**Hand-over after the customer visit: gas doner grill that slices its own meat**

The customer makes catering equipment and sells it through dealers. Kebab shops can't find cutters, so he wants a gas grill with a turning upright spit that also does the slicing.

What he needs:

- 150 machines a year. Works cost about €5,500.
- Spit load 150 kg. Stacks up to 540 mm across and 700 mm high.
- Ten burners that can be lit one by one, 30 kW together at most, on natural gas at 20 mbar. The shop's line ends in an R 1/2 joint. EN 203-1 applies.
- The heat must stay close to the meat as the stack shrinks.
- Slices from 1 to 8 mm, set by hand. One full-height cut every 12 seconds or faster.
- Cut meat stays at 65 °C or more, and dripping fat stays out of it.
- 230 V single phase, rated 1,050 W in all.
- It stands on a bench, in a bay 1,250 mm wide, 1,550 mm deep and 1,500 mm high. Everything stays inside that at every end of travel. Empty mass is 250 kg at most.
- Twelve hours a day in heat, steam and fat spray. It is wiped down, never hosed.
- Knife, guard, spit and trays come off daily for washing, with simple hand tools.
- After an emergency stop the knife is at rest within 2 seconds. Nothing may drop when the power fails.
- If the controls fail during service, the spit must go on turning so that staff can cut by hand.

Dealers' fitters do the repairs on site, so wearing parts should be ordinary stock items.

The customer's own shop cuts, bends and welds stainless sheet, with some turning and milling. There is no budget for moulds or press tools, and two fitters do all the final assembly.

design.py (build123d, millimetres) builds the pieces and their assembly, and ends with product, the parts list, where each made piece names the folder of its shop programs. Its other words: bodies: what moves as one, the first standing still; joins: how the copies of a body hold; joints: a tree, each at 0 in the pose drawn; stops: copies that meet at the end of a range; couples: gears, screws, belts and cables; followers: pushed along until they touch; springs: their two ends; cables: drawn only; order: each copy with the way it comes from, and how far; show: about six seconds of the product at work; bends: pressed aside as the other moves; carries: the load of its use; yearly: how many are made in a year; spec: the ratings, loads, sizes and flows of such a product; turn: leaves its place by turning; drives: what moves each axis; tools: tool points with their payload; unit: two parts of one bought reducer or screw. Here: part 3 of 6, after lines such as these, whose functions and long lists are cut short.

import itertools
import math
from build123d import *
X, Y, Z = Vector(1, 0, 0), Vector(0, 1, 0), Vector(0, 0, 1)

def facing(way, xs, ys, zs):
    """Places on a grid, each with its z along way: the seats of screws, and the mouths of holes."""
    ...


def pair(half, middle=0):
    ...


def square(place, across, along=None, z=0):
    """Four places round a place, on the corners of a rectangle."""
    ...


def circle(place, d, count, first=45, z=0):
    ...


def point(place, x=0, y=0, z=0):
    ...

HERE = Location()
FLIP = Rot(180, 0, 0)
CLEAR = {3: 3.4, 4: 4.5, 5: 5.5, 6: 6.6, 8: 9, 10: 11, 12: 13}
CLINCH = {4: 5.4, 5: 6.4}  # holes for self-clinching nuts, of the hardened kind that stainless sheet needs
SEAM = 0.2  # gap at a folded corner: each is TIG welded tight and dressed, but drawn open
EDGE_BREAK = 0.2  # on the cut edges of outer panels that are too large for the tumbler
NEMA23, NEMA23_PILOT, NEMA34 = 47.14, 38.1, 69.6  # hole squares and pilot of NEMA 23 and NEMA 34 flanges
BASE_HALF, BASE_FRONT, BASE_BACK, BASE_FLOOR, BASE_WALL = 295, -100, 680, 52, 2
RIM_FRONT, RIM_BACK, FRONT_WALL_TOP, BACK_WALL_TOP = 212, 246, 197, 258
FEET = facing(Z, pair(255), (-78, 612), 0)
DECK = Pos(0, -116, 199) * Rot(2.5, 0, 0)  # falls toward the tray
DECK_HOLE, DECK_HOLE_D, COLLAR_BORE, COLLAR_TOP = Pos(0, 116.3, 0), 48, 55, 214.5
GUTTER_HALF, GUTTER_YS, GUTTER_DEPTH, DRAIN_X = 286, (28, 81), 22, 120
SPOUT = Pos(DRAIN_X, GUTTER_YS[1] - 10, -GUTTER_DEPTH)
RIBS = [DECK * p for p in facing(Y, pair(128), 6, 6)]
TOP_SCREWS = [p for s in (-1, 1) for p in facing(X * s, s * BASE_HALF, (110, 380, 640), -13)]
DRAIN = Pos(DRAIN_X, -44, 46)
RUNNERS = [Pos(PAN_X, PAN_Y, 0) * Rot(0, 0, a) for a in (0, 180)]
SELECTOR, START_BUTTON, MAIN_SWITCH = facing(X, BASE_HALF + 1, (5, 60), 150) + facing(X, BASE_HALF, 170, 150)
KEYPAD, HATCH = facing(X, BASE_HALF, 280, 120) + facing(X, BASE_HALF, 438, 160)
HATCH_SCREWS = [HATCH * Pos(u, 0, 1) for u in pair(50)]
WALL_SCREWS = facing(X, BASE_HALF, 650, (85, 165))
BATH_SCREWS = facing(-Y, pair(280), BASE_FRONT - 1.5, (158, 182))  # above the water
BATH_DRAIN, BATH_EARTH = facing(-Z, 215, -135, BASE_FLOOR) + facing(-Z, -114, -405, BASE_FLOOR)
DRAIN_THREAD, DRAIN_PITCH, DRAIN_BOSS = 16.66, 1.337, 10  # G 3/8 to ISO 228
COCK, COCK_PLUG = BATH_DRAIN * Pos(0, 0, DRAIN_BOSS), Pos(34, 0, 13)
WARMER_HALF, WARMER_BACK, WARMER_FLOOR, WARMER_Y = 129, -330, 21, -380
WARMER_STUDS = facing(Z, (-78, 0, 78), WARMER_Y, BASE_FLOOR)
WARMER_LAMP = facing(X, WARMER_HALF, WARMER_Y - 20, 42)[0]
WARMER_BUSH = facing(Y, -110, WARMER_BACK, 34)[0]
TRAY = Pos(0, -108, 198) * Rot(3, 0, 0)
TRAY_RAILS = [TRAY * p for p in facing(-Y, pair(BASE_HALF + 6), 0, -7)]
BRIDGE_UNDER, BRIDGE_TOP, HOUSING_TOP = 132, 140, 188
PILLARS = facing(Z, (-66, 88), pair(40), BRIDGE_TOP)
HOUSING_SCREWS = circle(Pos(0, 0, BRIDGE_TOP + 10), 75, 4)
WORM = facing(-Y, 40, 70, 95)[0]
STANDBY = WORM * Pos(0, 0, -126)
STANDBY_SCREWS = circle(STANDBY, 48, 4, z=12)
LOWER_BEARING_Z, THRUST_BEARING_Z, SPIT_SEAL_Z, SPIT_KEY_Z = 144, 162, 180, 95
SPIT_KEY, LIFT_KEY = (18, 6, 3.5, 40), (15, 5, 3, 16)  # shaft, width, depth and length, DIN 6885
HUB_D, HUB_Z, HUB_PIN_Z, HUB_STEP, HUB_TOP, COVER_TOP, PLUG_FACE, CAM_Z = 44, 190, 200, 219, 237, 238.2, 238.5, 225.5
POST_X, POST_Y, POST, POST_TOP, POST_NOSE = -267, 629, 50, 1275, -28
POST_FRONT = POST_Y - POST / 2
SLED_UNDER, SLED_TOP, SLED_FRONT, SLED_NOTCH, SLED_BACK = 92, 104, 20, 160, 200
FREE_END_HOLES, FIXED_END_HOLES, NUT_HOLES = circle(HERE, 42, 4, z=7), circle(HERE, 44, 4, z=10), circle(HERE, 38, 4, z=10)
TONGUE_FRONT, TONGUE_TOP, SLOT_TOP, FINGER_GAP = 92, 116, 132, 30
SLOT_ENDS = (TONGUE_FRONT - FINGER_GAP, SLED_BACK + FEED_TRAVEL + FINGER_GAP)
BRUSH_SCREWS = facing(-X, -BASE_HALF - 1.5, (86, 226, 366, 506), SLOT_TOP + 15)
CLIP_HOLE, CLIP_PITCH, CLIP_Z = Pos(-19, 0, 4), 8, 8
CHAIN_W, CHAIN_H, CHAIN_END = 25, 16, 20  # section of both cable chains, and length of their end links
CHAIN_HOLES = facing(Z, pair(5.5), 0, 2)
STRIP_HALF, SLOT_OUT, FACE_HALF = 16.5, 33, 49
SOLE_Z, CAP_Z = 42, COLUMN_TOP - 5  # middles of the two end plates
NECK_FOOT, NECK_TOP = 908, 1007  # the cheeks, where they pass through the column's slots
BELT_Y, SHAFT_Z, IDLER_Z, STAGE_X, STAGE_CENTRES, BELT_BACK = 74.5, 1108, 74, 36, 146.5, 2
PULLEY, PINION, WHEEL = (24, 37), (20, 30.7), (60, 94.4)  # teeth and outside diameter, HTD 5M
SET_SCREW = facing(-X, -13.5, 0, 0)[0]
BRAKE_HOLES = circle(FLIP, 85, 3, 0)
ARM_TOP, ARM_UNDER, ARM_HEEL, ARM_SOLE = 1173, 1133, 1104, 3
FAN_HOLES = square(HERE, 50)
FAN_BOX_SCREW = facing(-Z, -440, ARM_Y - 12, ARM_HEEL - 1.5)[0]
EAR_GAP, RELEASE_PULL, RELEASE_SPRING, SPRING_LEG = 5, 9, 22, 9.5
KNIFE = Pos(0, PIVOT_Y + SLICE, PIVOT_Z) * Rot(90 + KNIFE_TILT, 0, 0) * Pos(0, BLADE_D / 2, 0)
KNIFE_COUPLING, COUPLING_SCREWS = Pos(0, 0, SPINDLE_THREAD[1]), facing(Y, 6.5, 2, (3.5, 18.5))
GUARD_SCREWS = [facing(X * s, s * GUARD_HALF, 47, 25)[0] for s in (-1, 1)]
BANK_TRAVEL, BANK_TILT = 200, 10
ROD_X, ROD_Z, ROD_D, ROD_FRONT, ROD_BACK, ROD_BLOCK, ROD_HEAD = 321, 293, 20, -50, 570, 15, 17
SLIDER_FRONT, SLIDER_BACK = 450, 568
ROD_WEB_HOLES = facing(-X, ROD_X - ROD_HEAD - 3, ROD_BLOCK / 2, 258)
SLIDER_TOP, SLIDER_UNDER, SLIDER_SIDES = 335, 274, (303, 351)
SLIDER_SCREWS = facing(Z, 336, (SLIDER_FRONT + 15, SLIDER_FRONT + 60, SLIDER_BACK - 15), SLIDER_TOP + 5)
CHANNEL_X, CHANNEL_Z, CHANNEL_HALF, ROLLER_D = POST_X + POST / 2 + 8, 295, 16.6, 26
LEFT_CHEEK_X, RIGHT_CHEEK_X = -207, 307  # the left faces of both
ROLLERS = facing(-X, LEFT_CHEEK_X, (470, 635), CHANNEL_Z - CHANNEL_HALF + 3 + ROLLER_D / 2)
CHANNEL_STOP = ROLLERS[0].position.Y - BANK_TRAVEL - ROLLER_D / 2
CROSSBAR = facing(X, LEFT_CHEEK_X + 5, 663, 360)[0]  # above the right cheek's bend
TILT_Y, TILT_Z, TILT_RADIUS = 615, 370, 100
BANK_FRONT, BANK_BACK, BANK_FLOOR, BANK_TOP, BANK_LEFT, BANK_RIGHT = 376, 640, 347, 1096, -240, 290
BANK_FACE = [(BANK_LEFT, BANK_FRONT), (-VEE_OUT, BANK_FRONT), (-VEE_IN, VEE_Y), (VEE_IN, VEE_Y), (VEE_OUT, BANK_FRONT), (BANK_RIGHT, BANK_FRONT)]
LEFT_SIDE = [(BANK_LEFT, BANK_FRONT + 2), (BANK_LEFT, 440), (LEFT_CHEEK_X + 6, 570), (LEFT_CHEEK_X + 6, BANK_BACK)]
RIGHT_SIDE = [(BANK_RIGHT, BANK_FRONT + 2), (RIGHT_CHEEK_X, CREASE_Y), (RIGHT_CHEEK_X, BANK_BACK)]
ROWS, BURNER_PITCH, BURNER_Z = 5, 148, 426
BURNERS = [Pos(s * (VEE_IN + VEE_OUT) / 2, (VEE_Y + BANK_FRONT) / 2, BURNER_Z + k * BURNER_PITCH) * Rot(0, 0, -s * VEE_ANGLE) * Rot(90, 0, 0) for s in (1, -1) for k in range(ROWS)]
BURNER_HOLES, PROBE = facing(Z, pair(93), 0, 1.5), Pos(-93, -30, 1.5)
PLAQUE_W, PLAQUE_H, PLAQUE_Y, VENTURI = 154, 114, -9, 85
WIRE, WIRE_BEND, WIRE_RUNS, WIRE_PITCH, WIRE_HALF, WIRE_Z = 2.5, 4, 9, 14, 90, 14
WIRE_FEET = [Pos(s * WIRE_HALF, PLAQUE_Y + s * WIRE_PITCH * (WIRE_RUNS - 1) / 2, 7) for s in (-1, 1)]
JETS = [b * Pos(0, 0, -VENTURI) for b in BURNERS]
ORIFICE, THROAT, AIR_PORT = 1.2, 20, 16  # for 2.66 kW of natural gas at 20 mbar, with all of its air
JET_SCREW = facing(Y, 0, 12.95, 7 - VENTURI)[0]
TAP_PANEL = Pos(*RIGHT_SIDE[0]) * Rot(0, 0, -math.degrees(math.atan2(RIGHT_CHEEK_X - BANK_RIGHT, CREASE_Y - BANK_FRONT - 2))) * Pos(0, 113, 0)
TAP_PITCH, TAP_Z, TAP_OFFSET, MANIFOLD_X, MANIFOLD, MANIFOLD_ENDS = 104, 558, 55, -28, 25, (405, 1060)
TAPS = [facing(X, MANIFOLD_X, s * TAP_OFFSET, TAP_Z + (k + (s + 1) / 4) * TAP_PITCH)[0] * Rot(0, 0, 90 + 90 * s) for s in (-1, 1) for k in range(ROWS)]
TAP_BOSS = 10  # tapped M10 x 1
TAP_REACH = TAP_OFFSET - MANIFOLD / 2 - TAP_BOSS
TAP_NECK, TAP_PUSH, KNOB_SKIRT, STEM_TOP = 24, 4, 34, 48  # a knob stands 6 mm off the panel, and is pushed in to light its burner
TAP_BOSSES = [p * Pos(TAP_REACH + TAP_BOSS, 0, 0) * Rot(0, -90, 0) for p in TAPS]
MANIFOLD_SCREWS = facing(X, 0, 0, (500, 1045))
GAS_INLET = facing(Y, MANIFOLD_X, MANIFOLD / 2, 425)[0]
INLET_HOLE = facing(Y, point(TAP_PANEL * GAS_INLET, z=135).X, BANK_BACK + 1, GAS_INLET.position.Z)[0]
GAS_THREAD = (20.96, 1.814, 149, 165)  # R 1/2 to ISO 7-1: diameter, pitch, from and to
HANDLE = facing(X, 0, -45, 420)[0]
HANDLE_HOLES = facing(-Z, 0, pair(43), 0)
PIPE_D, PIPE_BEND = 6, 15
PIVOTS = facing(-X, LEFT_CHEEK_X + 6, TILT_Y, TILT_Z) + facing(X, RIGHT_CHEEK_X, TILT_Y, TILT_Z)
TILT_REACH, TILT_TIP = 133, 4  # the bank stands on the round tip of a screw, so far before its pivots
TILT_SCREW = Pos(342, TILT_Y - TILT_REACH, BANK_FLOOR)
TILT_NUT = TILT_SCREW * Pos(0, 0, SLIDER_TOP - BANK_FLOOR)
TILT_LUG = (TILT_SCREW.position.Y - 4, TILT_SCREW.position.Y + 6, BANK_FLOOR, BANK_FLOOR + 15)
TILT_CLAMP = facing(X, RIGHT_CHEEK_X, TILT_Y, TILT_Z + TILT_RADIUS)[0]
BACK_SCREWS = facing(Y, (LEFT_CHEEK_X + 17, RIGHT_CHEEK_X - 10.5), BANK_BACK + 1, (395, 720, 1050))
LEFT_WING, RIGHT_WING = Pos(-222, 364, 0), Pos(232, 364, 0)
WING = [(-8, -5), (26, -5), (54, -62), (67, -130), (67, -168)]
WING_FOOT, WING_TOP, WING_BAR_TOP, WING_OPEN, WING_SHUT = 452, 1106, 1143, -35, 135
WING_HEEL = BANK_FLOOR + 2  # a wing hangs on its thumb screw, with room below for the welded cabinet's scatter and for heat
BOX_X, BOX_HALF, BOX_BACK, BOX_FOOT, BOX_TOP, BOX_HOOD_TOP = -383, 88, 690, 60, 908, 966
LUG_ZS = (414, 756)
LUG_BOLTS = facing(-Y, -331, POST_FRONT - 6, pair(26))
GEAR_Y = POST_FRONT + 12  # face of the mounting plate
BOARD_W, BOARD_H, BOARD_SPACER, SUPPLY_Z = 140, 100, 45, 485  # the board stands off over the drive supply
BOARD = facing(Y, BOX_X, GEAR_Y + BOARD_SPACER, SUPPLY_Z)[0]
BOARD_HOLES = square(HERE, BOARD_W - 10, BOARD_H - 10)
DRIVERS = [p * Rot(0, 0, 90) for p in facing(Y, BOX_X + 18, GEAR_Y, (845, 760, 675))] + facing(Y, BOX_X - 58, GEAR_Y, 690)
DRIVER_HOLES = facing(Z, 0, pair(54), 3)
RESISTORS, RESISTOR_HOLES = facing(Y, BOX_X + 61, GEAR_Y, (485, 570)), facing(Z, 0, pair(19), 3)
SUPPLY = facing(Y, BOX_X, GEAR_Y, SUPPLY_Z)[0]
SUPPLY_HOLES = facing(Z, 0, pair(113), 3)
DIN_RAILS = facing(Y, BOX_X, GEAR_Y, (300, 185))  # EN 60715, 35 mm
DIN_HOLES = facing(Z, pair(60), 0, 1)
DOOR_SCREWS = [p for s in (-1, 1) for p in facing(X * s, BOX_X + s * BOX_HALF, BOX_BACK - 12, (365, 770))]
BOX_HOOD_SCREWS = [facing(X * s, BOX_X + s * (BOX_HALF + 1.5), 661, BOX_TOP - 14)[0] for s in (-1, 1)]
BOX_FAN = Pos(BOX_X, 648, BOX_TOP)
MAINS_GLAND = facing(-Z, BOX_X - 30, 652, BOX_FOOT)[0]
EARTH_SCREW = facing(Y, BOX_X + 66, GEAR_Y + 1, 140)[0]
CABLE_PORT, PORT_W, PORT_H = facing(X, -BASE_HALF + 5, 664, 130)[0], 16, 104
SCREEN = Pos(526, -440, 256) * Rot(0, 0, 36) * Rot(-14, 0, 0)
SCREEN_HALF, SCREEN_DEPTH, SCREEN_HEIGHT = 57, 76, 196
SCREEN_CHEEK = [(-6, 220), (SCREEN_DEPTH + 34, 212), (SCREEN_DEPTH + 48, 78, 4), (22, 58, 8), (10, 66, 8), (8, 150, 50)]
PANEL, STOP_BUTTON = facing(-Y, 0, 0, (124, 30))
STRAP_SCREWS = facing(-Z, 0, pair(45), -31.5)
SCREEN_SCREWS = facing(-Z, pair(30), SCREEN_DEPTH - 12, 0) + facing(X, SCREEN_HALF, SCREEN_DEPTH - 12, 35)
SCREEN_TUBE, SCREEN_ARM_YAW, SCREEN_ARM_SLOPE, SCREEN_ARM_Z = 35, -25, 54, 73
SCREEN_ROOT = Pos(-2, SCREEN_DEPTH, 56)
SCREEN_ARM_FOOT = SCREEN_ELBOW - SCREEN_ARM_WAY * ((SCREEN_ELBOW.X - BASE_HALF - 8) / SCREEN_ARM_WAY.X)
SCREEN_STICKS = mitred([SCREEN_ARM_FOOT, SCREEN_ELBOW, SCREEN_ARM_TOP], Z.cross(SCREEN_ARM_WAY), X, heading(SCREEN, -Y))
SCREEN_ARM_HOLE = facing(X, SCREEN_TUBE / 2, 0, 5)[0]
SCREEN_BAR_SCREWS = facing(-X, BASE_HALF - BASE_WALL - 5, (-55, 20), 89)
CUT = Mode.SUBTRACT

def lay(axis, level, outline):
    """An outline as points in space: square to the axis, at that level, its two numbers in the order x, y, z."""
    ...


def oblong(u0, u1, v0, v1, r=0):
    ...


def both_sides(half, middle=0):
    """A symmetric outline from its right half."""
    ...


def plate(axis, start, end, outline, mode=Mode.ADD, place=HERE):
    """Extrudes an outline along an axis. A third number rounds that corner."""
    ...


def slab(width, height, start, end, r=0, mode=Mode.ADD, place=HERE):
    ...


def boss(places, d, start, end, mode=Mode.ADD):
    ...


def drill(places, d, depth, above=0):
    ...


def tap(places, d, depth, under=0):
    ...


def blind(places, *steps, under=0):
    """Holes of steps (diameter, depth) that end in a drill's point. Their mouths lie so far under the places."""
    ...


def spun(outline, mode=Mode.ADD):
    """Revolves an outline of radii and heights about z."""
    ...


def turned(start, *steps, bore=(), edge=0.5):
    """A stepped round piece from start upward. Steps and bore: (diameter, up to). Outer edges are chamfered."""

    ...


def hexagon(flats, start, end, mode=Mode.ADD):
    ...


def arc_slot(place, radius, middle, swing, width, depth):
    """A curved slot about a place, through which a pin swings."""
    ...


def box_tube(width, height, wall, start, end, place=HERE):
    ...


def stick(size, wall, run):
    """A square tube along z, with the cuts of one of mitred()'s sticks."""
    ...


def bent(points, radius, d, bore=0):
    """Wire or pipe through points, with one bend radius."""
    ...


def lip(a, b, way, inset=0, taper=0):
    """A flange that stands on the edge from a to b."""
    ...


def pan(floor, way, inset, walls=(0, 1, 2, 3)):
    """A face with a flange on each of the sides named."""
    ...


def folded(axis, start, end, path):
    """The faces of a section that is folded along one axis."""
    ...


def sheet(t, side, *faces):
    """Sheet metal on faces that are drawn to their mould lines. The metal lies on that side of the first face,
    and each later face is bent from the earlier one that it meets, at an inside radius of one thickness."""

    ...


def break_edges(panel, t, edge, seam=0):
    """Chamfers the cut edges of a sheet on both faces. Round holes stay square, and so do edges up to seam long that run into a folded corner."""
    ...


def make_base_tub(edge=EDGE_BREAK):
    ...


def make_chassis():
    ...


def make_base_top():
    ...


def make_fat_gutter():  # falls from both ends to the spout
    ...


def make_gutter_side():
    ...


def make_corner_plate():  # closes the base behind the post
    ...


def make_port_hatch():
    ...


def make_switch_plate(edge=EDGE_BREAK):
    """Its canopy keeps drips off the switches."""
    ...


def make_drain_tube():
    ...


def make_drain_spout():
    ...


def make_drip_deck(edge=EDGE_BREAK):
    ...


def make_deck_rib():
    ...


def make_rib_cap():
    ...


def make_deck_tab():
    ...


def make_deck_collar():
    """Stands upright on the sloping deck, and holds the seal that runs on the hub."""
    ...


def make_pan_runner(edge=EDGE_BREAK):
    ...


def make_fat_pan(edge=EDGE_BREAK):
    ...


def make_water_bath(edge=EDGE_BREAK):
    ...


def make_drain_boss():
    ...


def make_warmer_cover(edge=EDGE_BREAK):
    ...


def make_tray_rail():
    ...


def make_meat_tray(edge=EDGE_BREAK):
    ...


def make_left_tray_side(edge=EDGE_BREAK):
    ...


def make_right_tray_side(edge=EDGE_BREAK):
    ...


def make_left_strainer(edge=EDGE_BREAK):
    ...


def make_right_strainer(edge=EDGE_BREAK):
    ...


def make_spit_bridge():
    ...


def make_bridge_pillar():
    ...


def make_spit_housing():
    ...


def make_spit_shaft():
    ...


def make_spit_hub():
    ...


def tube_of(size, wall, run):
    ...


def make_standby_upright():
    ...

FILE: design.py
def make_slide_bush():
    with BuildPart() as bush:
        turned(SLIDER_BACK - ROD_BACK, (32, 0), (25.07, 25), bore=[(ROD_D + 0.14, 25)])
    return bush.part


def make_tilt_nut():
    with BuildPart() as nut:
        turned(-14, (12.05, 0), (16, 4), bore=[(8, 4)], edge=0.3)
    return nut.part


def make_tilt_lug():  # lies on the bank's floor, and reaches out over the tilt screw
    with BuildPart() as lug:
        plate("x", 150, TILT_SCREW.position.X + 7, oblong(*TILT_LUG))
    return lug.part


def make_channel_rail(edge=EDGE_BREAK):
    low, high = pair(CHANNEL_HALF, CHANNEL_Z)
    with BuildPart() as rail:
        sheet(3, Z, *folded("y", 0, POST_Y + POST / 2, [(CHANNEL_X + 25, low), (CHANNEL_X, low), (CHANNEL_X, high), (CHANNEL_X + 25, high)]))
        break_edges(rail, 3, edge)
    return rail.part


def make_channel_stop():
    with BuildPart() as stop:
        plate("y", CHANNEL_STOP - 5, CHANNEL_STOP, oblong(CHANNEL_X + 3, CHANNEL_X + 22, *pair(CHANNEL_HALF - 3.3, CHANNEL_Z), 3.5))
    return stop.part


def make_channel_spacer():
    with BuildPart() as spacer:
        plate("x", CHANNEL_X - 8, CHANNEL_X, oblong(POST_FRONT - 40, POST_Y + 16, *pair(18, CHANNEL_Z), 3))
    return spacer.part


def make_left_cheek():
    with BuildPart() as cheek:
        plate("x", LEFT_CHEEK_X, LEFT_CHEEK_X + 5, [(450, 278, 8), (682, 278, 8), (682, 390, 8), (592, 390, 8), (580, 335, 8), (450, 335, 8)])
        drill(ROLLERS, 10.2, 5)
        drill(PIVOTS[0], 12, 0, 7)
    return cheek.part

def make_right_cheek():
    """Its flange runs back to the crossbar, and keeps the carriage square when it meets the stop in the channel."""
    (x, y, _), out, back = TILT_NUT.position, SLIDER_SIDES[1], 682
    flange = [(RIGHT_CHEEK_X, SLIDER_FRONT), (out, SLIDER_FRONT), (out, y - 9), (x - 9, y - 9), (x - 9, y + 9), (out, y + 9), (out, back), (RIGHT_CHEEK_X, back)]
    upstand = lay("x", RIGHT_CHEEK_X, [(y + 12, SLIDER_TOP), (back, SLIDER_TOP), (back, 380),
        (655, 492), (595, 492), (585, 385), (545, 362), (y + 12, 362)])
    with BuildPart() as cheek:
        sheet(5, X, upstand, lay("z", SLIDER_TOP, flange))
        drill(SLIDER_SCREWS, CLEAR[6], 5)
        drill(PIVOTS[1], 12, 0, 5)
        arc_slot(PIVOTS[1], TILT_RADIUS, 90 - BANK_TILT / 2, BANK_TILT / 2 - math.degrees(0.25 / TILT_RADIUS), 8.5, 6)
    return cheek.part


def make_crossbar():
    with BuildPart() as bar:
        box_tube(30, 30, 2, 0, RIGHT_CHEEK_X - LEFT_CHEEK_X - 5)
        drill(facing(-Y, 0, -15, 40), 4.5, 3)  # vent
    return bar.part


def make_hose_guard():
    foot, top = BACK_WALL_TOP + 4, CROSSBAR.position.Z
    toe = ROD_WEB_HOLES[0].position.X - 4  # slides past the rod web and its screw
    with BuildPart() as guard:
        plate("y", *pair(1, CROSSBAR.position.Y + 16), [(258, foot, 2), (toe, foot, 2), (toe, foot + 16, 2), (288, foot + 16, 6), (288, top, 2), (258, top, 2)])
    return guard.part


def make_pivot_bush():
    with BuildPart() as bush:
        turned(0, (11.94, 6.2), (18, 8), bore=[(8.2, 8)], edge=0.3)
    return bush.part


def make_pivot_boss():
    with BuildPart() as nut:
        turned(-12, (20, -2), bore=[(8, -2)], edge=0)
    return nut.part


def make_clamp_spacer():
    with BuildPart() as spacer:
        turned(5, (22, 38), bore=[(8.5, 38)])
    return spacer.part


# ---------------------------------------------------------------- burner bank

def make_burner_panel(edge=EDGE_BREAK):
    with BuildPart() as panel:
        sheet(2, Y, *folded("z", BANK_FLOOR, BANK_TOP, BANK_FACE))
        for place in BURNERS:
            slab(171, 131, -3, 1, 3, CUT, place)
        drill([b * h for b in BURNERS for h in BURNER_HOLES], CLINCH[4], 5)
        drill([b * PROBE for b in BURNERS], CLEAR[5], 5)
        break_edges(panel, 2, edge)
    return panel.part


def make_left_bank_side(edge=EDGE_BREAK):
    with BuildPart() as side:
        sheet(2, X, *folded("z", BANK_FLOOR, BANK_TOP, LEFT_SIDE + [(LEFT_SIDE[-1][0] + 18, BANK_BACK)]))
        drill(PIVOTS[0], 8.5, 2)
        drill(BACK_SCREWS, CLINCH[4], 4)
        break_edges(side, 2, edge)
    return side.part


def make_right_bank_side(edge=EDGE_BREAK):
    with BuildPart() as side:
        sheet(2, -X, *folded("z", BANK_FLOOR, BANK_TOP, RIGHT_SIDE + [(RIGHT_CHEEK_X - 17, BANK_BACK)]))
        drill([PIVOTS[1], TILT_CLAMP], 8.5, 2)
        plate("x", BANK_RIGHT, RIGHT_CHEEK_X, oblong(TILT_LUG[0] - SEAM, TILT_LUG[1] + SEAM, *TILT_LUG[2:]), CUT)
        drill(BACK_SCREWS, CLINCH[4], 4)
        boss([TAP_PANEL * p for p in TAPS], 14, 20, 30, CUT)
        drill(INLET_HOLE, 28, 3)
        drill([TAP_PANEL * p for p in MANIFOLD_SCREWS], CLEAR[5], 3, 1)
        drill([TAP_PANEL * HANDLE * h for h in HANDLE_HOLES], CLEAR[6], 1, 3)
        break_edges(side, 2, edge)
    return side.part


def bank_end(start, end, pivot):
    """The plan of the cabinet, with an ear for each wing."""
    left, right = LEFT_WING.position, RIGHT_WING.position
    ears = [[(p.X - 11, BANK_FRONT), (p.X - 11, p.Y - 11, 10), (p.X + 11, p.Y - 11, 10), (p.X + 11, BANK_FRONT)] for p in (left, right)]
    plate("z", start, end, BANK_FACE[:1] + ears[0] + BANK_FACE[1:5] + ears[1] + BANK_FACE[5:] + RIGHT_SIDE[1:] + LEFT_SIDE[:0:-1])
    boss([LEFT_WING, RIGHT_WING], pivot + 0.3, start, end, CUT)
    for place in facing(Z, range(-135, 196, 30), 570, 0):  # air rises past the jets and the taps
        slab(10, 80, start, end, 4, CUT, place)


def make_bank_floor(edge=EDGE_BREAK):
    with BuildPart() as floor:
        bank_end(BANK_FLOOR - 2, BANK_FLOOR, 4)
        break_edges(floor, 2, edge)
    return floor.part


def make_bank_top(edge=EDGE_BREAK):
    with BuildPart() as top:
        bank_end(BANK_TOP, BANK_TOP + 2, 5)
        break_edges(top, 2, edge)
    return top.part


def make_bank_back(edge=EDGE_BREAK):
    with BuildPart() as back:
        plate("y", BANK_BACK, BANK_BACK + 1, oblong(LEFT_SIDE[-1][0] + 3, RIGHT_CHEEK_X - 3, BANK_FLOOR, BANK_TOP, 2))
        drill(BACK_SCREWS, CLEAR[4], 1)
        drill(INLET_HOLE, 28, 1)
        with BuildSketch(Plane.XZ.offset(-BANK_BACK)):
            with Locations((50, 740)), GridLocations(30, 540, 12, 2):
                SlotOverall(80, 8, rotation=90)
        extrude(amount=-1, mode=CUT)
        break_edges(back, 1, edge)
    return back.part


def guard_path():
    """One wire runs to and fro before the plaque, and both its ends turn back into the burner's frame."""
    points = []
    for k in range(WIRE_RUNS):
        y, s = WIRE_FEET[0].position.Y + k * WIRE_PITCH, 1 - 2 * (k % 2)
        points += [Vector(-s * (WIRE_HALF - 5 * (k > 0)), y, WIRE_Z), Vector(s * (WIRE_HALF - 5 * (k < WIRE_RUNS - 1)), y, WIRE_Z)]
    return [point(WIRE_FEET[0], z=-6), *points, point(WIRE_FEET[1], z=-6)]


def make_wire_guard():
    with BuildPart() as guard:
        bent(guard_path(), WIRE_BEND, WIRE)
    return guard.part


def make_manifold():
    with BuildPart() as manifold:
        box_tube(MANIFOLD, MANIFOLD, 3, *MANIFOLD_ENDS, Pos(MANIFOLD_X, 0, 0))
        drill(TAP_BOSSES, 10.5, 4)
        drill(GAS_INLET, 15, 4)
    return manifold.part


def make_tap_boss():
    with BuildPart() as socket:
        turned(0, (16, TAP_BOSS), bore=[(10, TAP_BOSS)], edge=0)
    return socket.part


def make_manifold_cap():
    with BuildPart() as cap:
        slab(MANIFOLD, MANIFOLD, 0, 3, 4.5)
    return cap.part


def make_manifold_boss():
    with BuildPart() as post:
        turned(MANIFOLD_X + MANIFOLD / 2, (12, -2), bore=[(5, -2)], edge=0)
    return post.part


def make_gas_inlet():  # half-inch pipe, threaded R 1/2 to ISO 7-1
    with BuildPart() as nipple:
        turned(0, (21.3, 145), (GAS_THREAD[0], GAS_THREAD[3]), bore=[(14.9, GAS_THREAD[3])], edge=0)
    return nipple.part


def pipe_path(k):
    """From a tap's outlet to the jet of its burner."""
    outlet, jet = TAP_PANEL * TAPS[k], JETS[k] * Pos(0, 0, -14)
    lead, tail = (38, 34) if k < ROWS else (70, 110)
    return [point(outlet, z=-10), point(outlet, z=-lead), point(jet, x=tail), point(jet, x=6)]


def make_gas_pipe(k):
    with BuildPart() as pipe:
        bent(pipe_path(k), PIPE_BEND, PIPE_D, PIPE_D - 2)
    return pipe.part


def wing(hand, edge):
    path = [(hand * x, y) for x, y in WING]
    near, crease, far = lay("z", 0, path[:3])
    before, after = (crease + (p - crease).normalized() * 4 for p in (near, far))  # reliefs at the ends of the first bend
    low, high, foot, top = (Z * z for z in (WING_HEEL, BANK_TOP - 2, WING_FOOT, WING_TOP))
    with BuildPart() as leaf:
        sheet(1.5, -Y, [near + low, before + low, before + foot, crease + foot, crease + high, near + high],
              [crease + foot, far + foot, far + top, after + top, after + high, crease + high], *folded("z", WING_FOOT, WING_TOP, path[2:]))
        break_edges(leaf, 1.5, edge)
    return leaf.part


def make_left_wing(edge=EDGE_BREAK):
    return wing(-1, edge)


def make_right_wing(edge=EDGE_BREAK):
    return wing(1, edge)


def make_wing_rod():
    with BuildPart() as rod:
        boss(HERE, 10, WING_HEEL, BANK_TOP)
        tap(Pos(0, 0, BANK_TOP), 5, 11)
        blind(Pos(0, 0, WING_HEEL) * FLIP, (4, 12))
    return rod.part


def make_wing_bar():
    with BuildPart() as bar:
        box_tube(12, 12, 1.5, WING_FOOT, WING_BAR_TOP)
    return bar.part


# ---------------------------------------------------------------- control box and screen

def make_box_lug():
    with BuildPart() as lug:
        plate("y", POST_FRONT - 6, POST_FRONT, oblong(-350, POST_X + 16, -48, 48, 12))
        drill(LUG_BOLTS, CLEAR[8], 6)
    return lug.part


def make_control_box(edge=EDGE_BREAK):
    with BuildPart() as box:
        sheet(2, Y, *pan(lay("y", POST_FRONT, oblong(*pair(BOX_HALF, BOX_X), BOX_FOOT, BOX_TOP)), Y * (BOX_BACK - POST_FRONT), 2 + SEAM))
        drill([Pos(0, 0, z) * p for z in LUG_ZS for p in LUG_BOLTS], CLEAR[8], 9)
        drill(DOOR_SCREWS, CLEAR[4], 2)
        drill(BOX_HOOD_SCREWS + [BOX_FAN * h for h in FAN_HOLES], CLINCH[4], 4)
        drill(BOX_FAN, 56, 2)
        drill(MAINS_GLAND, 16.3, 2)
        slab(PORT_W, PORT_H, -10, 0, 5, CUT, CABLE_PORT)
        break_edges(box, 2, edge, seam=50)
    return box.part


def make_box_door(edge=EDGE_BREAK):
    with BuildPart() as door:
        sheet(2, -Y, *pan(lay("y", BOX_BACK, oblong(*pair(BOX_HALF - 2, BOX_X), BOX_FOOT + 2.5, BOX_TOP - 2.5)), Y * -20, 130, (1, 3)))
        drill(DOOR_SCREWS, CLINCH[4], 5)
        with BuildSketch(Plane.XZ.offset(-BOX_BACK)):
            with Locations((BOX_X, 105)), GridLocations(10, 0, 12, 1):
                SlotOverall(50, 4, rotation=90)
        extrude(amount=2, mode=CUT)
        break_edges(door, 2, edge, seam=50)
    return door.part


def make_box_hood():
    top = lay("z", BOX_HOOD_TOP, oblong(*pair(BOX_HALF + 1.5, BOX_X), POST_FRONT, BOX_BACK))
    with BuildPart() as hood:
        sheet(1.5, -Z, *pan(top, Z * (BOX_TOP - 22 - BOX_HOOD_TOP), 1.5 + SEAM, (1, 3)), lip(*top[:2], Z * (BOX_TOP + 1 - BOX_HOOD_TOP), 1.5 + SEAM))
        drill(BOX_HOOD_SCREWS, CLEAR[4], 2)
    return hood.part


def gear_screws():
    return [d * h for d in DRIVERS for h in DRIVER_HOLES] + [SUPPLY * h for h in SUPPLY_HOLES] + [r * h for r in RESISTORS for h in RESISTOR_HOLES]


def make_mounting_plate():
    with BuildPart() as mount:
        plate("y", POST_FRONT + 2, GEAR_Y, oblong(*pair(BOX_HALF - 7, BOX_X), 130, BOX_TOP - 12, 4))
        drill([Pos(0, 0, z) * p for z in LUG_ZS for p in LUG_BOLTS], 8, 19)
        drill(gear_screws() + [r * h for r in DIN_RAILS for h in DIN_HOLES] + [EARTH_SCREW], 4, 14)
        drill([BOARD * h for h in BOARD_HOLES], 3, BOARD_SPACER + 11)
    return mount.part


def make_control_board():
    with BuildPart() as board:
        slab(BOARD_W, BOARD_H, 0, 1.6)
        boss(BOARD_HOLES, 3.2, 0, 1.6, CUT)
    return board.part


def make_screen_bar(edge=EDGE_BREAK):
    with BuildPart() as bar:
        plate("x", BASE_HALF, SCREEN_ARM_FOOT.X, oblong(SCREEN_ARM_FOOT.Y - 28, 36, BASE_FLOOR, 100, 4))
        drill(SCREEN_BAR_SCREWS, 6, 16)
        break_edges(bar, 8, edge)
    return bar.part


def make_screen_stub():
    with BuildPart() as stub:
        stick(SCREEN_TUBE, 3, SCREEN_STICKS[0])
        drill(SCREEN_ARM_HOLE, 11, 3)  # the cable enters here
    return stub.part


def make_screen_arm():
    return tube_of(SCREEN_TUBE, 3, SCREEN_STICKS[1])


def make_screen_back():
    with BuildPart() as back:
        sheet(2, -Y, *pan(lay("y", SCREEN_DEPTH, oblong(1.8 - SCREEN_HALF, SCREEN_HALF - 1.5, 1.5, SCREEN_HEIGHT - 1.8)), Y * -19, 6))
        drill(SCREEN_SCREWS, CLINCH[4], 5)
        drill(SCREEN_ROOT * Rot(-90, 0, 0), 22, 2)
    return back.part


def make_screen_box():
    with BuildPart() as box:
        sheet(1.5, Y, *pan(lay("y", 0, oblong(*pair(SCREEN_HALF), 0, SCREEN_HEIGHT)), Y * SCREEN_DEPTH, 1.5 + SEAM))
        slab(89, 115, -2, 0, mode=CUT, place=PANEL)
        drill(STOP_BUTTON, 22.3, 2)  # IEC 60947-5-1, 22 mm
        drill(SCREEN_SCREWS, CLEAR[4], 2)
    return box.part


def make_screen_strap():  # draws the touchscreen's bezel against the box
    with BuildPart() as strap:
        sheet(1.5, Y, *folded("x", -10, 10, both_sides([(59.5, -1.5), (59.5, -30)])))
        drill(STRAP_SCREWS, CLEAR[4], 2)
    return strap.part


def make_screen_hood():
    roof = folded("x", *pair(SCREEN_HALF), SCREEN_CHEEK[:2])[0]
    peak = lip(roof[0], roof[3], Vector(0, -34, -2), taper=-22)
    with BuildPart() as hood:
        sheet(1.5, -Z, roof, peak, lip(*peak[2:], Vector(0, -3, 12)))
    return hood.part


def make_screen_cheek():
    with BuildPart() as cheek:
        plate("x", *pair(0.75), SCREEN_CHEEK)
    return cheek.part


# ---------------------------------------------------------------- bought parts

def make_cap_screw(d, length):
    head, key = {2.5: (4.5, 2), 3: (5.5, 2.5), 4: (7, 3), 5: (8.5, 4), 6: (10, 5), 8: (13, 6)}[d]
    with BuildPart() as screw:
        turned(-length, (d, 0), (head, d), edge=0)
        hexagon(key, 0.45 * d, d, CUT)
    return screw.part


def make_button_screw(d, length):
    head, key = {4: (7.6, 2.5), 5: (9.5, 3), 6: (10.5, 4)}[d]
    with BuildPart() as screw:
        spun([(0, -length), (d / 2, -length), (d / 2, 0), (head / 2, 0), (0.45 * head, 0.22 * d), (0.4 * d, 0.55 * d), (0, 0.55 * d)])
        hexagon(key, 0.2 * d, d, CUT)
    return screw.part


def make_hex_bolt(d, length, flats, head):
    with BuildPart() as bolt:
        hexagon(flats, 0, head)
        boss(HERE, d, -length, 0)
    return bolt.part


def make_weld_stud(d, length):
    with BuildPart() as stud:
        turned(0, (d + 1.5, 1), (d, length), edge=0)
    return stud.part


def make_thumb_screw():
    with BuildPart() as screw:
        turned(-10, (5, 0), (10, 6.5), (20, 11.5), edge=0.4)
    return screw.part


def make_nut(d, flats, height):
    with BuildPart() as nut:
        hexagon(flats, 0, height)
        boss(HERE, d, 0, height, CUT)
    return nut.part


def make_bearing_nut():
    with BuildPart() as nut:
        turned(0, (13.5, 0.6), (18, 5.2), bore=[(10, 5.2)], edge=0)
        for place in circle(HERE, 18, 4):
            slab(3.6, 3, 0.6, 5.2, mode=CUT, place=place)
    return nut.part


def make_clinch_nut(d, body):
    with BuildPart() as nut:
        turned(-0.9, (CLINCH[d], 0), (body, 2), bore=[(d, 2)], edge=0)
    return nut.part


def make_dome_nut(d, flats):
    with BuildPart() as nut:
        boss(HERE, 0.95 * flats, 0, 2 * d)
        fillet(nut.edges().sort_by(Axis.Z)[-1], 0.46 * flats)
        hexagon(flats, 0, 0.8 * d)
        boss(HERE, d, 0, 1.2 * d, CUT)
    return nut.part


def make_round(d, start, end, bore=0):
    """Pins, studs, set screws, bearing rings, seals and coil springs."""
    with BuildPart() as piece:
        turned(start, (d, end), bore=[(bore, end)], edge=0)
    return piece.part


def make_ball(d):
    with BuildPart() as ball:
        Sphere(d / 2)
    return ball.part


def make_detent_plunger():
    with BuildPart() as plunger:
        turned(-8.4, (4, 0.6), bore=[(0, -5), (2.55, 0.6)], edge=0)
        hexagon(2, -8.4, -6.4, CUT)
    return plunger.part


def make_key(d, width, depth, length):
    with BuildPart() as key:
        with BuildSketch(Plane.YZ.offset(d / 2 - depth)):
            SlotOverall(length, width, rotation=90)
        extrude(amount=width)
    return key.part


def keyed_bore(d, width, top, start, end):
    boss(HERE, d, start, end, CUT)
    plate("z", start, end, oblong(0, top, *pair(width / 2)), CUT)


def make_e_clip():
    with BuildPart() as clip:
        turned(0, (11, 0.7), bore=[(5, 0.7)], edge=0)
        plate("z", 0, 0.7, oblong(0, 6, -2.05, 2.05), CUT)
    return clip.part


def make_levelling_foot():
    with BuildPart() as foot:
        spun([(0, 0), (25, 0), (25, 6), (12, 18), (9, 24), (5, 24), (5, 71), (0, 71)])
    return foot.part


def make_nema23(length):
    with BuildPart() as motor:
        slab(57, 57, -length, 0, 4)
        for place in square(HERE, 49):
            slab(12, 12, -length, -5, 3, CUT, place)
        boss(HERE, NEMA23_PILOT, 0, 1.6)
        drill(square(HERE, NEMA23), CLEAR[4], 5)
        drill(HERE, 8.1, length, 2)
        boss(HERE, 32.4, 11.95 - length, -11.95, CUT)
    return motor.part


def make_nema34():
    with BuildPart() as motor:
        slab(86, 86, -80, 0, 6)
        boss(HERE, 73, 0, 1.6)
        drill(square(HERE, NEMA34), 6, 12)
        drill(HERE, 14.1, 76, 2)
        boss(HERE, 44.4, -68.05, -11.95, CUT)
    return motor.part


def make_rotor(shaft, tail, nose, core, length, keyed=False):
    with BuildPart() as rotor:
        turned(tail, (shaft, 12 - length), (core, -12), (shaft, nose))
        if keyed:
            plate("z", 5, nose - 1, oblong(2, 5.2, -1.5, 1.5))
    return rotor.part


def make_worm():
    with BuildPart() as worm:
        boss(HERE, 20, 2, 99.95)
        keyed_bore(8, 3, 5.4, 2, 26)
    return worm.part


def make_standby_motor():
    with BuildPart() as motor:
        turned(-70, (56, -24), (60, 0), (20, 3), bore=[(0, -30), (8.1, 3)])
        drill(circle(HERE, 48, 4), 4, 10)
    return motor.part


def make_coupling(d, length, first, second):
    with BuildPart() as coupling:
        turned(0, (d, length), bore=[(first, length / 2), (second, length)])
    return coupling.part


def make_knife_coupling():
    with BuildPart() as coupling:
        turned(0, (19, 22), bore=[(8, 22)])
        for end, root in ((0, 7), (22, 15)):  # each end is slit, and has a screw across the slit
            plate("y", -0.5, 0.5, oblong(0, 10, end, root), CUT)
            plate("y", -10, 10, oblong(0, 10, *pair(0.4, root)), CUT)
        drill(COUPLING_SCREWS, 2.5, 12)
        drill(COUPLING_SCREWS, 2.8, 2)
        drill(COUPLING_SCREWS, 4.8, 0, 8)
    return coupling.part


def make_gearbox():
    with BuildPart() as case:
        plate("z", 58, BRIDGE_UNDER, oblong(-50, 72, -50, 50, 10))
        boss(WORM, 50, 8, 22)
        slab(60, 60, 0, 9, 4, place=WORM)
        boss(WORM, NEMA23_PILOT + 0.1, 0, 2, CUT)
        boss(WORM, 20.1, 0, 100, CUT)
        boss(HERE, 61, 62, BRIDGE_UNDER - 4, CUT)
        boss(HERE, 30.1, 58, BRIDGE_UNDER, CUT)
        drill(HOUSING_SCREWS, 6, 32)
        drill(square(WORM, NEMA23), 4, 0, 9)
    return case.part


def make_worm_wheel():
    with BuildPart() as wheel:
        turned(58, (30, 62.05), (59.9, BRIDGE_UNDER - 4.05), (30, BRIDGE_UNDER), edge=0)
        keyed_bore(18, 6, 11.8, 58, BRIDGE_UNDER)
    return wheel.part


def rail_section(width, height, play=0):
    half = width / 2 + play
    return both_sides([(half, 0), (half, 0.4 * height), (half - 2, 0.55 * height), (half, 0.7 * height), (half, height + play)])


def make_rail(width, height, length, holes, d, head):
    with BuildPart() as rail:
        plate("y", 0, length, rail_section(width, height))
        drill(holes, d, height)
        drill(holes, head, 0, height)
    return rail.part


def make_rail_block(rail, width, length, under, holes, d):
    with BuildPart() as block:
        plate("y", *pair(length / 2), oblong(*pair(width / 2), under, holes[0].position.Z))
        plate("y", *pair(length / 2), rail_section(*rail, 0.03), CUT)
        drill(holes, d, d + 1)
    return block.part


def make_ball_screw():
    with BuildPart() as screw:
        turned(-17, (10, -4), (16, 475), (12, 512), (10, 527))
    return screw.part


def make_ball_nut():
    with BuildPart() as nut:
        turned(-37, (28, 0), (48, 10), bore=[(16.1, 10)])
        slab(40, 60, -37, 10, mode=Mode.INTERSECT)
        drill(NUT_HOLES, CLEAR[5], 10)
    return nut.part


def make_screw_support(size, pilot, depth, holes):
    with BuildPart() as support:
        slab(size, size, 0, holes[0].position.Z, 5)
        boss(HERE, pilot, -depth, 0)
        boss(HERE, 19.1, -depth, 12, CUT)
        drill(holes, CLEAR[4], holes[0].position.Z)
    return support.part


def make_buffer(d, height, stud, length):
    with BuildPart() as buffer:
        turned(-length, (stud, 0), (d, height), edge=0)
    return buffer.part


def toothed(size, width, flange=0):
    teeth, d = size
    boss(HERE, d, *pair(width / 2))
    boss(circle(HERE, d - 1.2, teeth, 180 / teeth), 3.1, *pair(width / 2), CUT)
    for s in (-1, 1) if flange else ():
        boss(HERE, flange, s * width / 2, s * (width / 2 + 2))


def make_lift_pulley():
    with BuildPart() as pulley:
        toothed(PULLEY, 27, 44)
        keyed_bore(15, 5, 9.8, -16, 16)
        drill(SET_SCREW, 4, 8, 6)
    return pulley.part


def make_idler_pulley():
    with BuildPart() as pulley:
        toothed(PULLEY, 27, 44)
        boss(HERE, 18.1, -16, 16, CUT)
    return pulley.part


def make_stage_wheel():
    with BuildPart() as wheel:
        toothed(WHEEL, 20)
        keyed_bore(15, 5, 9.8, -10, 10)
        drill(SET_SCREW, 4, 8, 35)
    return wheel.part


def make_stage_pinion():
    with BuildPart() as pinion:
        toothed(PINION, 17, 36)
        boss(HERE, 14, -11, 11, CUT)
    return pinion.part


def make_belt(first, second, centres, width):  # only its back is drawn, without the teeth
    """A toothed belt round two wheels: the first at the origin, the second along x."""
    lean = math.acos((first - second) / 2 / centres)
    with BuildPart() as belt:
        with BuildSketch():
            for grow, mode in ((BELT_BACK, Mode.ADD), (0, CUT)):
                a, b = first / 2 + grow, second / 2 + grow
                near = [(a * math.cos(lean), s * a * math.sin(lean)) for s in (1, -1)]
                far = [(centres + b * math.cos(lean), s * b * math.sin(lean)) for s in (1, -1)]
                with BuildLine():
                    ThreePointArc(near[0], (-a, 0), near[1])
                    Line(near[1], far[1])
                    ThreePointArc(far[1], (centres + b, 0), far[0])
                    Line(far[0], near[0])
                make_face(mode=mode)
        extrude(amount=width / 2, both=True)
    return belt.part


def make_brake():
    with BuildPart() as brake:
        turned(0, (94, 20), bore=[(28.1, 20)])
        drill(BRAKE_HOLES, 4, 10)
    return brake.part


def make_brake_hub():
    with BuildPart() as hub:
        boss(HERE, 28, -9, 9)
        keyed_bore(15, 5, 9.8, -9, 9)
        drill(SET_SCREW, 4, 8, 1)
    return hub.part


def make_fan(hole):
    with BuildPart() as fan:
        slab(60, 60, 0, 25, 4)
        boss(HERE, 57, 0, 25, CUT)
        boss(HERE, 26, 0, 23)
        for k in range(7):
            plate("x", 12, 29, [(-6, 4), (-5, 4), (6, 21), (5, 21)], place=Rot(0, 0, 360 * k / 7))
        boss(FAN_HOLES, hole, 0, 25, CUT)
    return fan.part


def make_fan_filter():
    with BuildPart() as mat:
        slab(62, 62, 0, 6, 4)
        boss(HERE, 54, 3, 6, CUT)
        boss(FAN_HOLES, CLEAR[4], 0, 6, CUT)
    return mat.part


def make_follower_spring():
    with BuildPart() as spring:
        turned(14, (19.8, 23), bore=[(16.2, 23)], edge=0)
        boss(Pos(SPRING_LEG, 0, 0), 1.8, 11.5, 14)
        boss(Pos(1 - SPRING_LEG, 0, 0), 1.8, 23, 27)
    return spring.part


def make_ball_knob():
    with BuildPart() as knob:
        with Locations((0, 0, 10.5)):
            Sphere(12)
        split(bisect_by=Plane.XY)
        boss(HERE, 5, 0, 11, CUT)
    return knob.part


def make_roller_stud():
    with BuildPart() as stud:
        turned(-16, (10, 0), (16, 20.5), edge=0)
    return stud.part


def make_clamp_lever():
    with BuildPart() as lever:
        turned(-12, (8, 38), (36, 62), edge=0.8)
        plate("z", 40, 57, both_sides([(12, 0), (8, 56, 6)]))
    return lever.part


def make_tilt_screw():
    with BuildPart() as screw:
        turned(-125, (40, -112), (18, -100), (8, -TILT_TIP), edge=0)
        boss(circle(HERE, 44, 7), 12, -125, -112, CUT)
        with Locations((0, 0, -TILT_TIP)):
            Sphere(TILT_TIP)
    return screw.part


def make_burner():
    with BuildPart() as burner:
        slab(196, 146, 0, 1.5, 3)
        slab(170, 130, -40, 0, 4)
        slab(PLAQUE_W + 8, PLAQUE_H + 8, 0, 6, 3, place=Pos(0, PLAQUE_Y, 0))
        boss(facing(X, 0, 63, 8), 16, -82, 82)  # the rolled deflector over the plaque
        boss(WIRE_FEET, 8, -7, 0)
        boss(HERE, 26, -VENTURI, -40)
        slab(PLAQUE_W, PLAQUE_H, 0.5, 6, mode=CUT, place=Pos(0, PLAQUE_Y, 0))
        slab(148, 100, -2, 1, mode=CUT, place=Pos(0, PLAQUE_Y, 0))
        slab(167, 127, -38.5, -1.5, 3, CUT)
        boss(HERE, 10, -VENTURI, 13 - VENTURI, CUT)
        boss(HERE, THROAT, 13 - VENTURI, -38, CUT)
        boss(facing(Y, 0, 0, 22 - VENTURI), AIR_PORT, -14, 14, CUT)  # primary air
        drill(BURNER_HOLES, CLEAR[4], 2)
        drill(PROBE, CLEAR[5], 2)
        drill(JET_SCREW, 4, 10, 1)
        drill(WIRE_FEET, WIRE + 0.1, 6)
    return burner.part


def make_plaque():
    with BuildPart() as plaque:
        slab(PLAQUE_W, PLAQUE_H, 0.5, 5.5, place=Pos(0, PLAQUE_Y, 0))
    return plaque.part


def make_thermocouple():
    with BuildPart() as probe:
        boss(HERE, 5, -10, 0)
        hexagon(7, 0, 3)
        bent([Vector(0, 0, 2), Vector(0, 0, 8), Vector(28, 0, 8)], 4, 3)  # the tip lies in the flame, over the plaque
    return probe.part


def make_jet():
    inlet = facing(X, 0, 0, -14)
    with BuildPart() as jet:
        slab(14, 14, -21, 0, 2)
        boss(HERE, 9.9, 0, 14)
        boss(inlet, 12, 0, 14)
        boss(inlet, PIPE_D, 6, 14, CUT)
        boss(inlet, 4, -2, 6, CUT)
        boss(HERE, 3, -14, 12, CUT)
        boss(HERE, ORIFICE, 12, 14, CUT)
    return jet.part


def make_gas_tap():
    inlet = facing(X, 0, 0, 0)
    with BuildPart() as body:
        turned(-18, (13, -10), (22, 24), edge=0)
        boss(inlet, 14, 0, TAP_NECK)
        boss(inlet, 10, TAP_NECK, TAP_REACH + TAP_BOSS)
        boss(inlet, 12, -24, 0)  # the magnet that the thermocouple holds open
        boss(inlet, 4, 0, TAP_REACH + TAP_BOSS, CUT)
        spun([(0, -18), (PIPE_D / 2, -18), (PIPE_D / 2, -10), (2, -10), (2, -3 - TAP_PUSH), (6, -3 - TAP_PUSH), (6, 20), (4.05, 20), (4.05, 24), (0, 24)], CUT)
    return body.part


def make_tap_plug():
    with BuildPart() as plug:
        turned(-3, (11.9, 19.95), (8, STEM_TOP), bore=[(4, 3 + TAP_PUSH), (0, STEM_TOP)], edge=0)
        plate("x", 0, 7, oblong(-1.9, 1.9, -1.9, 1.9 + TAP_PUSH, 1.5), CUT)
        plate("z", KNOB_SKIRT + 2, STEM_TOP, oblong(2.5, 5, -4, 4), CUT)
    return plug.part


def make_gas_knob():
    with BuildPart() as knob:
        spun([(0, KNOB_SKIRT), (30, KNOB_SKIRT), (30, KNOB_SKIRT + 6), (26, STEM_TOP), (0, STEM_TOP)])
        plate("x", -7, 7, both_sides([(25, STEM_TOP), (13, 70, 3)]))
        boss(HERE, 8, KNOB_SKIRT, STEM_TOP, CUT)
        plate("z", KNOB_SKIRT + 2, STEM_TOP, oblong(2.5, 5, -4, 4))
    return knob.part


def make_drain_cock():
    barrel = facing(X, 0, 0, COCK_PLUG.position.Z)
    with BuildPart() as cock:
        turned(-DRAIN_BOSS, (DRAIN_THREAD, 0), (18, 23), edge=0)
        hexagon(22, 0, 4)
        boss(barrel, 16, 0, 48)
        boss(barrel, 13, 48, 75)  # tail for a half-inch hose
        boss(COCK_PLUG, 22, -10, 11)
        boss(HERE, 10, -DRAIN_BOSS, 18, CUT)
        boss(barrel, 9, 0, 75, CUT)
        boss(COCK_PLUG, 16, -8, 8, CUT)
        boss(COCK_PLUG, 8.1, 8, 11, CUT)
    return cock.part


def make_cock_plug():
    with BuildPart() as plug:
        turned(-7.95, (15.9, 7.95), (8, 11.5), edge=0)
        plate("z", 11.5, 14.5, oblong(-7, 7, -7, 55, 6))
        boss(facing(Y, 0, 0, 0), 9, -8, 8, CUT)
    return plug.part


def make_handle():
    with BuildPart() as handle:
        plate("x", -10, 10, both_sides([(30, 28, 6), (36, 0), (52, 0), (44, 40, 12)]))
        drill(HANDLE_HOLES, 6, 12)
    return handle.part

def make_warmer():
    with BuildPart() as heater:
        plate("z", BASE_FLOOR - 8, BASE_FLOOR, oblong(-100, 100, *pair(32, WARMER_Y), 5))
        drill(WARMER_STUDS, 6.8, 8)
    return heater.part


def make_grommet(hole, wall, bore, length):
    with BuildPart() as grommet:
        turned(-wall - 1.5, (hole + 1.5, -wall), (hole, 0), (hole + 2, length), bore=[(bore, length)], edge=0)
    return grommet.part


def make_cable_clip():
    with BuildPart() as clip:
        plate("y", -5, 25, [(-24, 0), (14, 0), (14, 14), (-14, 14), (-14, 4), (-24, 4)])
        boss(facing(Y, (-CLIP_PITCH, 0, CLIP_PITCH), 0, CLIP_Z), 6.2, -5, 25, CUT)
        drill(CLIP_HOLE, CLEAR[4], 4)
    return clip.part


def make_chain_end():
    with BuildPart() as end:
        slab(CHAIN_W, CHAIN_END, 0, CHAIN_H)
        slab(CHAIN_W - 3, CHAIN_END, 2, CHAIN_H, mode=CUT)
        drill(CHAIN_HOLES, CLEAR[4], 2)
    return end.part


def make_brush_holder():
    wall, foot = -BASE_HALF, SLOT_TOP + 2
    with BuildPart() as holder:
        plate("y", SLOT_ENDS[0] - 6, SLOT_ENDS[1] + 6, [(wall, foot), (wall, foot + 20), (wall - 1.5, foot + 20), (wall - 1.5, foot + 8), (wall - 6, foot + 5), (wall - 6, foot)])
        plate("x", wall - 3, wall - 1.5, oblong(SLOT_ENDS[0] - 4, SLOT_ENDS[1] + 4, foot, foot + 4), CUT)
        drill(BRUSH_SCREWS, CLEAR[4], 2)
    return holder.part


def make_slot_brush():  # the bristles that lie bent on the column's foot are left out
    with BuildPart() as bristles:
        plate("x", -BASE_HALF - 3, -BASE_HALF - 1.5, oblong(SLOT_ENDS[0] - 4, SLOT_ENDS[1] + 4, SLED_TOP - 10, SLOT_TOP + 6))
        plate("x", -BASE_HALF - 3, -BASE_HALF, oblong(TONGUE_FRONT - 1, SLED_BACK + 1, 0, SLOT_TOP - 1), CUT)
    return bristles.part


def make_slot_lip():  # left out where the cheek and the cables hold it open
    foot, top = SOLE_Z + 14, CAP_Z - 14
    with BuildPart() as seal:
        plate("z", foot, top, oblong(STRIP_HALF, STRIP_HALF + 1, -4, 4))
        for start, end in ((foot, NECK_FOOT - 2), (NECK_TOP + 24, top)):
            plate("z", start, end, oblong(STRIP_HALF, SLOT_OUT - 2, -0.5, 0.5))
    return seal.part


def make_edge_grommet(width, height, wall):
    with BuildPart() as grommet:
        for grow, start, end in ((1.5, -wall - 1.5, -wall), (0, -wall, 0), (1.5, 0, 1.5)):
            slab(width + grow, height + grow, start, end, 5 + grow / 2)
        slab(width - 2, height - 2, -wall - 2, 2, 4, CUT)
    return grommet.part


def make_gland():
    with BuildPart() as gland:
        turned(-8, (16, 0), (15.2, 5.5), (21, 25), edge=0)
        hexagon(19, 0, 3.5)
        boss(HERE, 9, -8, 25, CUT)
    return gland.part


def make_panel_switch(bezel, grip=0):
    """A 22 mm panel device: its bezel, its threaded neck and its contacts."""
    with BuildPart() as switch:
        slab(bezel, bezel, 0, 3, 4 if bezel > 30 else bezel / 2 - 0.5)
        turned(-36, (20, -12), (22, 9), edge=0)
        if grip:
            slab(7, grip, 9, 19, 2)
    return switch.part


def make_mushroom():
    with BuildPart() as button:
        turned(9, (22, 16), (38, 30), edge=2)
    return button.part


def make_keypad():
    with BuildPart() as keypad:
        slab(84, 100, 0, 1, 14)
        boss(facing(Z, pair(19), (-28, 0, 28), 1), 18, 0, 0.6)
    return keypad.part


def make_touchscreen():
    with BuildPart() as panel:
        slab(98, 124, 0, 6, 4)
        slab(89, 115, -30, 0)
        slab(86, 112, 5, 6, 2, CUT)
        drill(STRAP_SCREWS, 4, 10)
    return panel.part


def make_touch_glass():
    with BuildPart() as glass:
        slab(86, 112, 5, 6.2, 2)
        slab(56, 82, 6, 6.2, mode=CUT)
    return glass.part


def make_module(width, height, depth, holes):
    """A driver or supply on its mounting flange, with a row of plug-in terminals."""
    with BuildPart() as module:
        slab(width, 2 * holes[1].position.Y + 10, 0, 3)
        slab(width, height, 3, depth - 10)
        slab(12, 0.8 * height, depth - 10, depth)
        drill(holes, CLEAR[4], 3)
    return module.part


def make_din_rail():
    with BuildPart() as rail:
        plate("x", -78, 78, both_sides([(13.5, 0), (13.5, 6.5), (17.5, 6.5), (17.5, 7.5), (12.5, 7.5), (12.5, 1)]))
        drill(DIN_HOLES, CLEAR[4], 1)
    return rail.part


def make_din_device(width, height, depth):
    with BuildPart() as device:
        plate("x", *pair(width / 2), both_sides([(17.5, 7.5), (17.5, 6.5), (17, 6.5), (17.5, 4), (height / 2, 4), (height / 2, depth - 14), (22, depth - 14), (22, depth)]))
    return device.part


def make_board_spacer():
    with BuildPart() as spacer:
        hexagon(5.5, -BOARD_SPACER, 0)
        boss(HERE, 3, -BOARD_SPACER - 6, -BOARD_SPACER)
        drill(HERE, 3, 7)
    return spacer.part


if __name__ == "__main__":
    clinch_nut, thumb_screw, fan, fan_filter = make_clinch_nut(4, 7.9), make_thumb_screw(), make_fan(CLEAR[4]), make_fan_filter()
    m4x8, m4x10, m4x12 = make_button_screw(4, 8), make_button_screw(4, 10), make_cap_screw(4, 12)
    m4x6, m5x10, chain_end = make_button_screw(4, 6), make_button_screw(5, 10), make_chain_end()
    inner_6001, outer_6001 = make_round(17.1, 0, 8, 12), make_round(28, 0, 8, 17.2)

    def at(places, piece, frame=HERE):
        return [frame * place * piece for place in places]

    def levels(heights):
        return [Pos(0, 0, z) for z in heights]

    def under(places, depth):
        return [p * Pos(0, 0, -depth) * FLIP for p in places]

    def behind(motor):
        return square(motor * FLIP, NEMA23, z=5)

    assembly = Compound(children=[
        HERE * make_base_tub(),  # Base tub-1
        HERE * make_chassis(),  # Chassis-1
        *at(FEET, make_levelling_foot()),  # Levelling foot
        *at([p * Pos(0, 0, BASE_FLOOR) * FLIP for p in FEET], make_nut(10, 16, 8.4)),  # Foot nut
        DECK * make_base_top(),  # Base top-1
        *at(TOP_SCREWS, m4x8, DECK),  # Base top screw
        *at(under(TOP_SCREWS, 4), clinch_nut, DECK),  # Base top nut
        DRAIN * make_drain_tube(),  # Drain tube-1
        DECK * make_fat_gutter(),  # Fat gutter-1
        *at([Pos(0, GUTTER_YS[0] - 1.5, 0), Pos(0, GUTTER_YS[1], 0)], make_gutter_side(), DECK),  # Gutter side
        DECK * SPOUT * make_drain_spout(),  # Drain spout-1
        HERE * make_brush_holder(),  # Brush holder-1
        HERE * make_slot_brush(),  # Slot brush-1
        *at(WALL_SCREWS, m5x10),  # Wall screw
        HERE * make_switch_plate(),  # Switch plate-1
        DECK * make_corner_plate(),  # Corner plate-1
        HATCH * make_port_hatch(),  # Port hatch-1
        *at(HATCH_SCREWS + BRUSH_SCREWS, m4x8),  # Hatch screw
        *at(under(HATCH_SCREWS, 3) + under(BRUSH_SCREWS, 3.5), clinch_nut),  # Hatch nut
        SELECTOR * make_panel_switch(30, 24),  # Standby selector-1
        START_BUTTON * make_panel_switch(30),  # Start button-1
        MAIN_SWITCH * make_panel_switch(48, 36),  # Main switch-1
        *at(under([SELECTOR, START_BUTTON], BASE_WALL + 1) + under([MAIN_SWITCH], BASE_WALL) + under([SCREEN * STOP_BUTTON], 1.5), make_nut(22, 27, 6)),  # Switch nut
        KEYPAD * make_keypad(),  # Keypad-1
        DECK * make_drip_deck(),  # Drip deck-1
        *at(RIBS, make_deck_rib()),  # Deck rib
        *at(RIBS, make_rib_cap()),  # Rib cap
        HERE * make_deck_collar(),  # Deck collar-1
        HERE * make_round(COLLAR_BORE, COLLAR_TOP - 8, COLLAR_TOP, HUB_D),  # Collar seal-1
        *at([Pos(0, 70, 0) * Rot(0, 0, a) for a in (0, 180)], make_deck_tab(), DECK),  # Deck tab
        *at(RUNNERS, make_pan_runner()),  # Pan runner
        RUNNERS[0] * make_fat_pan(),  # Fat pan-1
        HERE * make_water_bath(),  # Water bath-1
        *at(BATH_SCREWS, m5x10),  # Bath screw
        *at(under(BATH_SCREWS, 3.5), make_clinch_nut(5, 8.7)),  # Bath nut
        *at(under([FAN_BOX_SCREW], 1.5 + ARM_SOLE) + under([KNIFE * g for g in GUARD_SCREWS], 3.5), make_nut(5, 9, 4)),  # Weld nut
        *at(TRAY_RAILS, make_tray_rail()),  # Tray rail
        BATH_DRAIN * make_drain_boss(),  # Drain boss-1
        COCK * make_drain_cock(),  # Drain cock-1
        COCK * COCK_PLUG * make_cock_plug(),  # Cock plug-1
        BATH_EARTH * make_weld_stud(4, 10),  # Earth stud-1
        *at(levels((1, 5.2)), make_nut(4, 7, 3.2), BATH_EARTH),  # Earth nut
        *at(under(WARMER_STUDS, 0), make_weld_stud(5, 35)),  # Warmer stud
        HERE * make_warmer(),  # Warmer-1
        *at(under(WARMER_STUDS, 8) + under(WARMER_STUDS, BASE_FLOOR - WARMER_FLOOR - 3.7), make_nut(5, 8, 2.7)),  # Warmer nut
        *at(under(WARMER_STUDS, BASE_FLOOR - WARMER_FLOOR), make_dome_nut(5, 8)),  # Warmer dome nut
        HERE * make_warmer_cover(),  # Warmer cover-1
        WARMER_BUSH * make_grommet(9, 1, 6, 11),  # Cord bush-1
        WARMER_LAMP * make_grommet(9, 1, 0, 11),  # Warmer lamp-1
        TRAY * make_meat_tray(),  # Meat tray-1
        TRAY * make_left_tray_side(),  # Left tray side-1
        TRAY * make_right_tray_side(),  # Right tray side-1
        TRAY * make_left_strainer(),  # Left strainer-1
        TRAY * make_right_strainer(),  # Right strainer-1

        HERE * make_spit_bridge(),  # Spit bridge-1
        *at(PILLARS, make_bridge_pillar()),  # Bridge pillar
        *at(PILLARS, make_cap_screw(8, 85)),  # Pillar screw
        HERE * make_gearbox(),  # Spit gearbox-1
        HERE * make_worm_wheel(),  # Worm wheel-1
        WORM * make_worm(),  # Worm-1
        WORM * make_nema23(76),  # Spit motor-1
        WORM * make_rotor(8, -93, 21, 32, 76, keyed=True),  # Spit rotor-1
        *at(behind(WORM), m4x12),  # Spit motor screw
        WORM * Pos(0, 0, -110) * make_coupling(25, 30, 8, 8),  # Standby coupling-1
        HERE * make_standby_upright(),  # Standby upright-1
        STANDBY * make_standby_motor(),  # Standby motor-1
        STANDBY * make_round(8, -29.95, 29),  # Standby rotor-1
        *at(STANDBY_SCREWS, make_cap_screw(4, 20)),  # Standby screw
        HERE * make_spit_housing(),  # Spit housing-1
        *at(HOUSING_SCREWS, make_cap_screw(6, 30)),  # Housing screw
        Pos(0, 0, LOWER_BEARING_Z) * make_round(42, 0, 12, 27.1),  # Spit bearing outer-1
        Pos(0, 0, LOWER_BEARING_Z) * make_round(27, 0, 12, 20),  # Spit bearing inner-1
        Pos(0, 0, THRUST_BEARING_Z) * make_round(47, 0, 15, 36.1),  # Thrust bearing cup-1
        Pos(0, 0, THRUST_BEARING_Z) * make_round(36, 0, 15, 25),  # Thrust bearing cone-1
        Pos(0, 0, SPIT_SEAL_Z) * make_round(47, 0, 7, 32),  # Spit seal-1
        HERE * make_spit_shaft(),  # Spit shaft-1
        Pos(0, 0, SPIT_KEY_Z) * make_key(*SPIT_KEY),  # Spit key-1
        HERE * make_spit_hub(),  # Spit hub-1
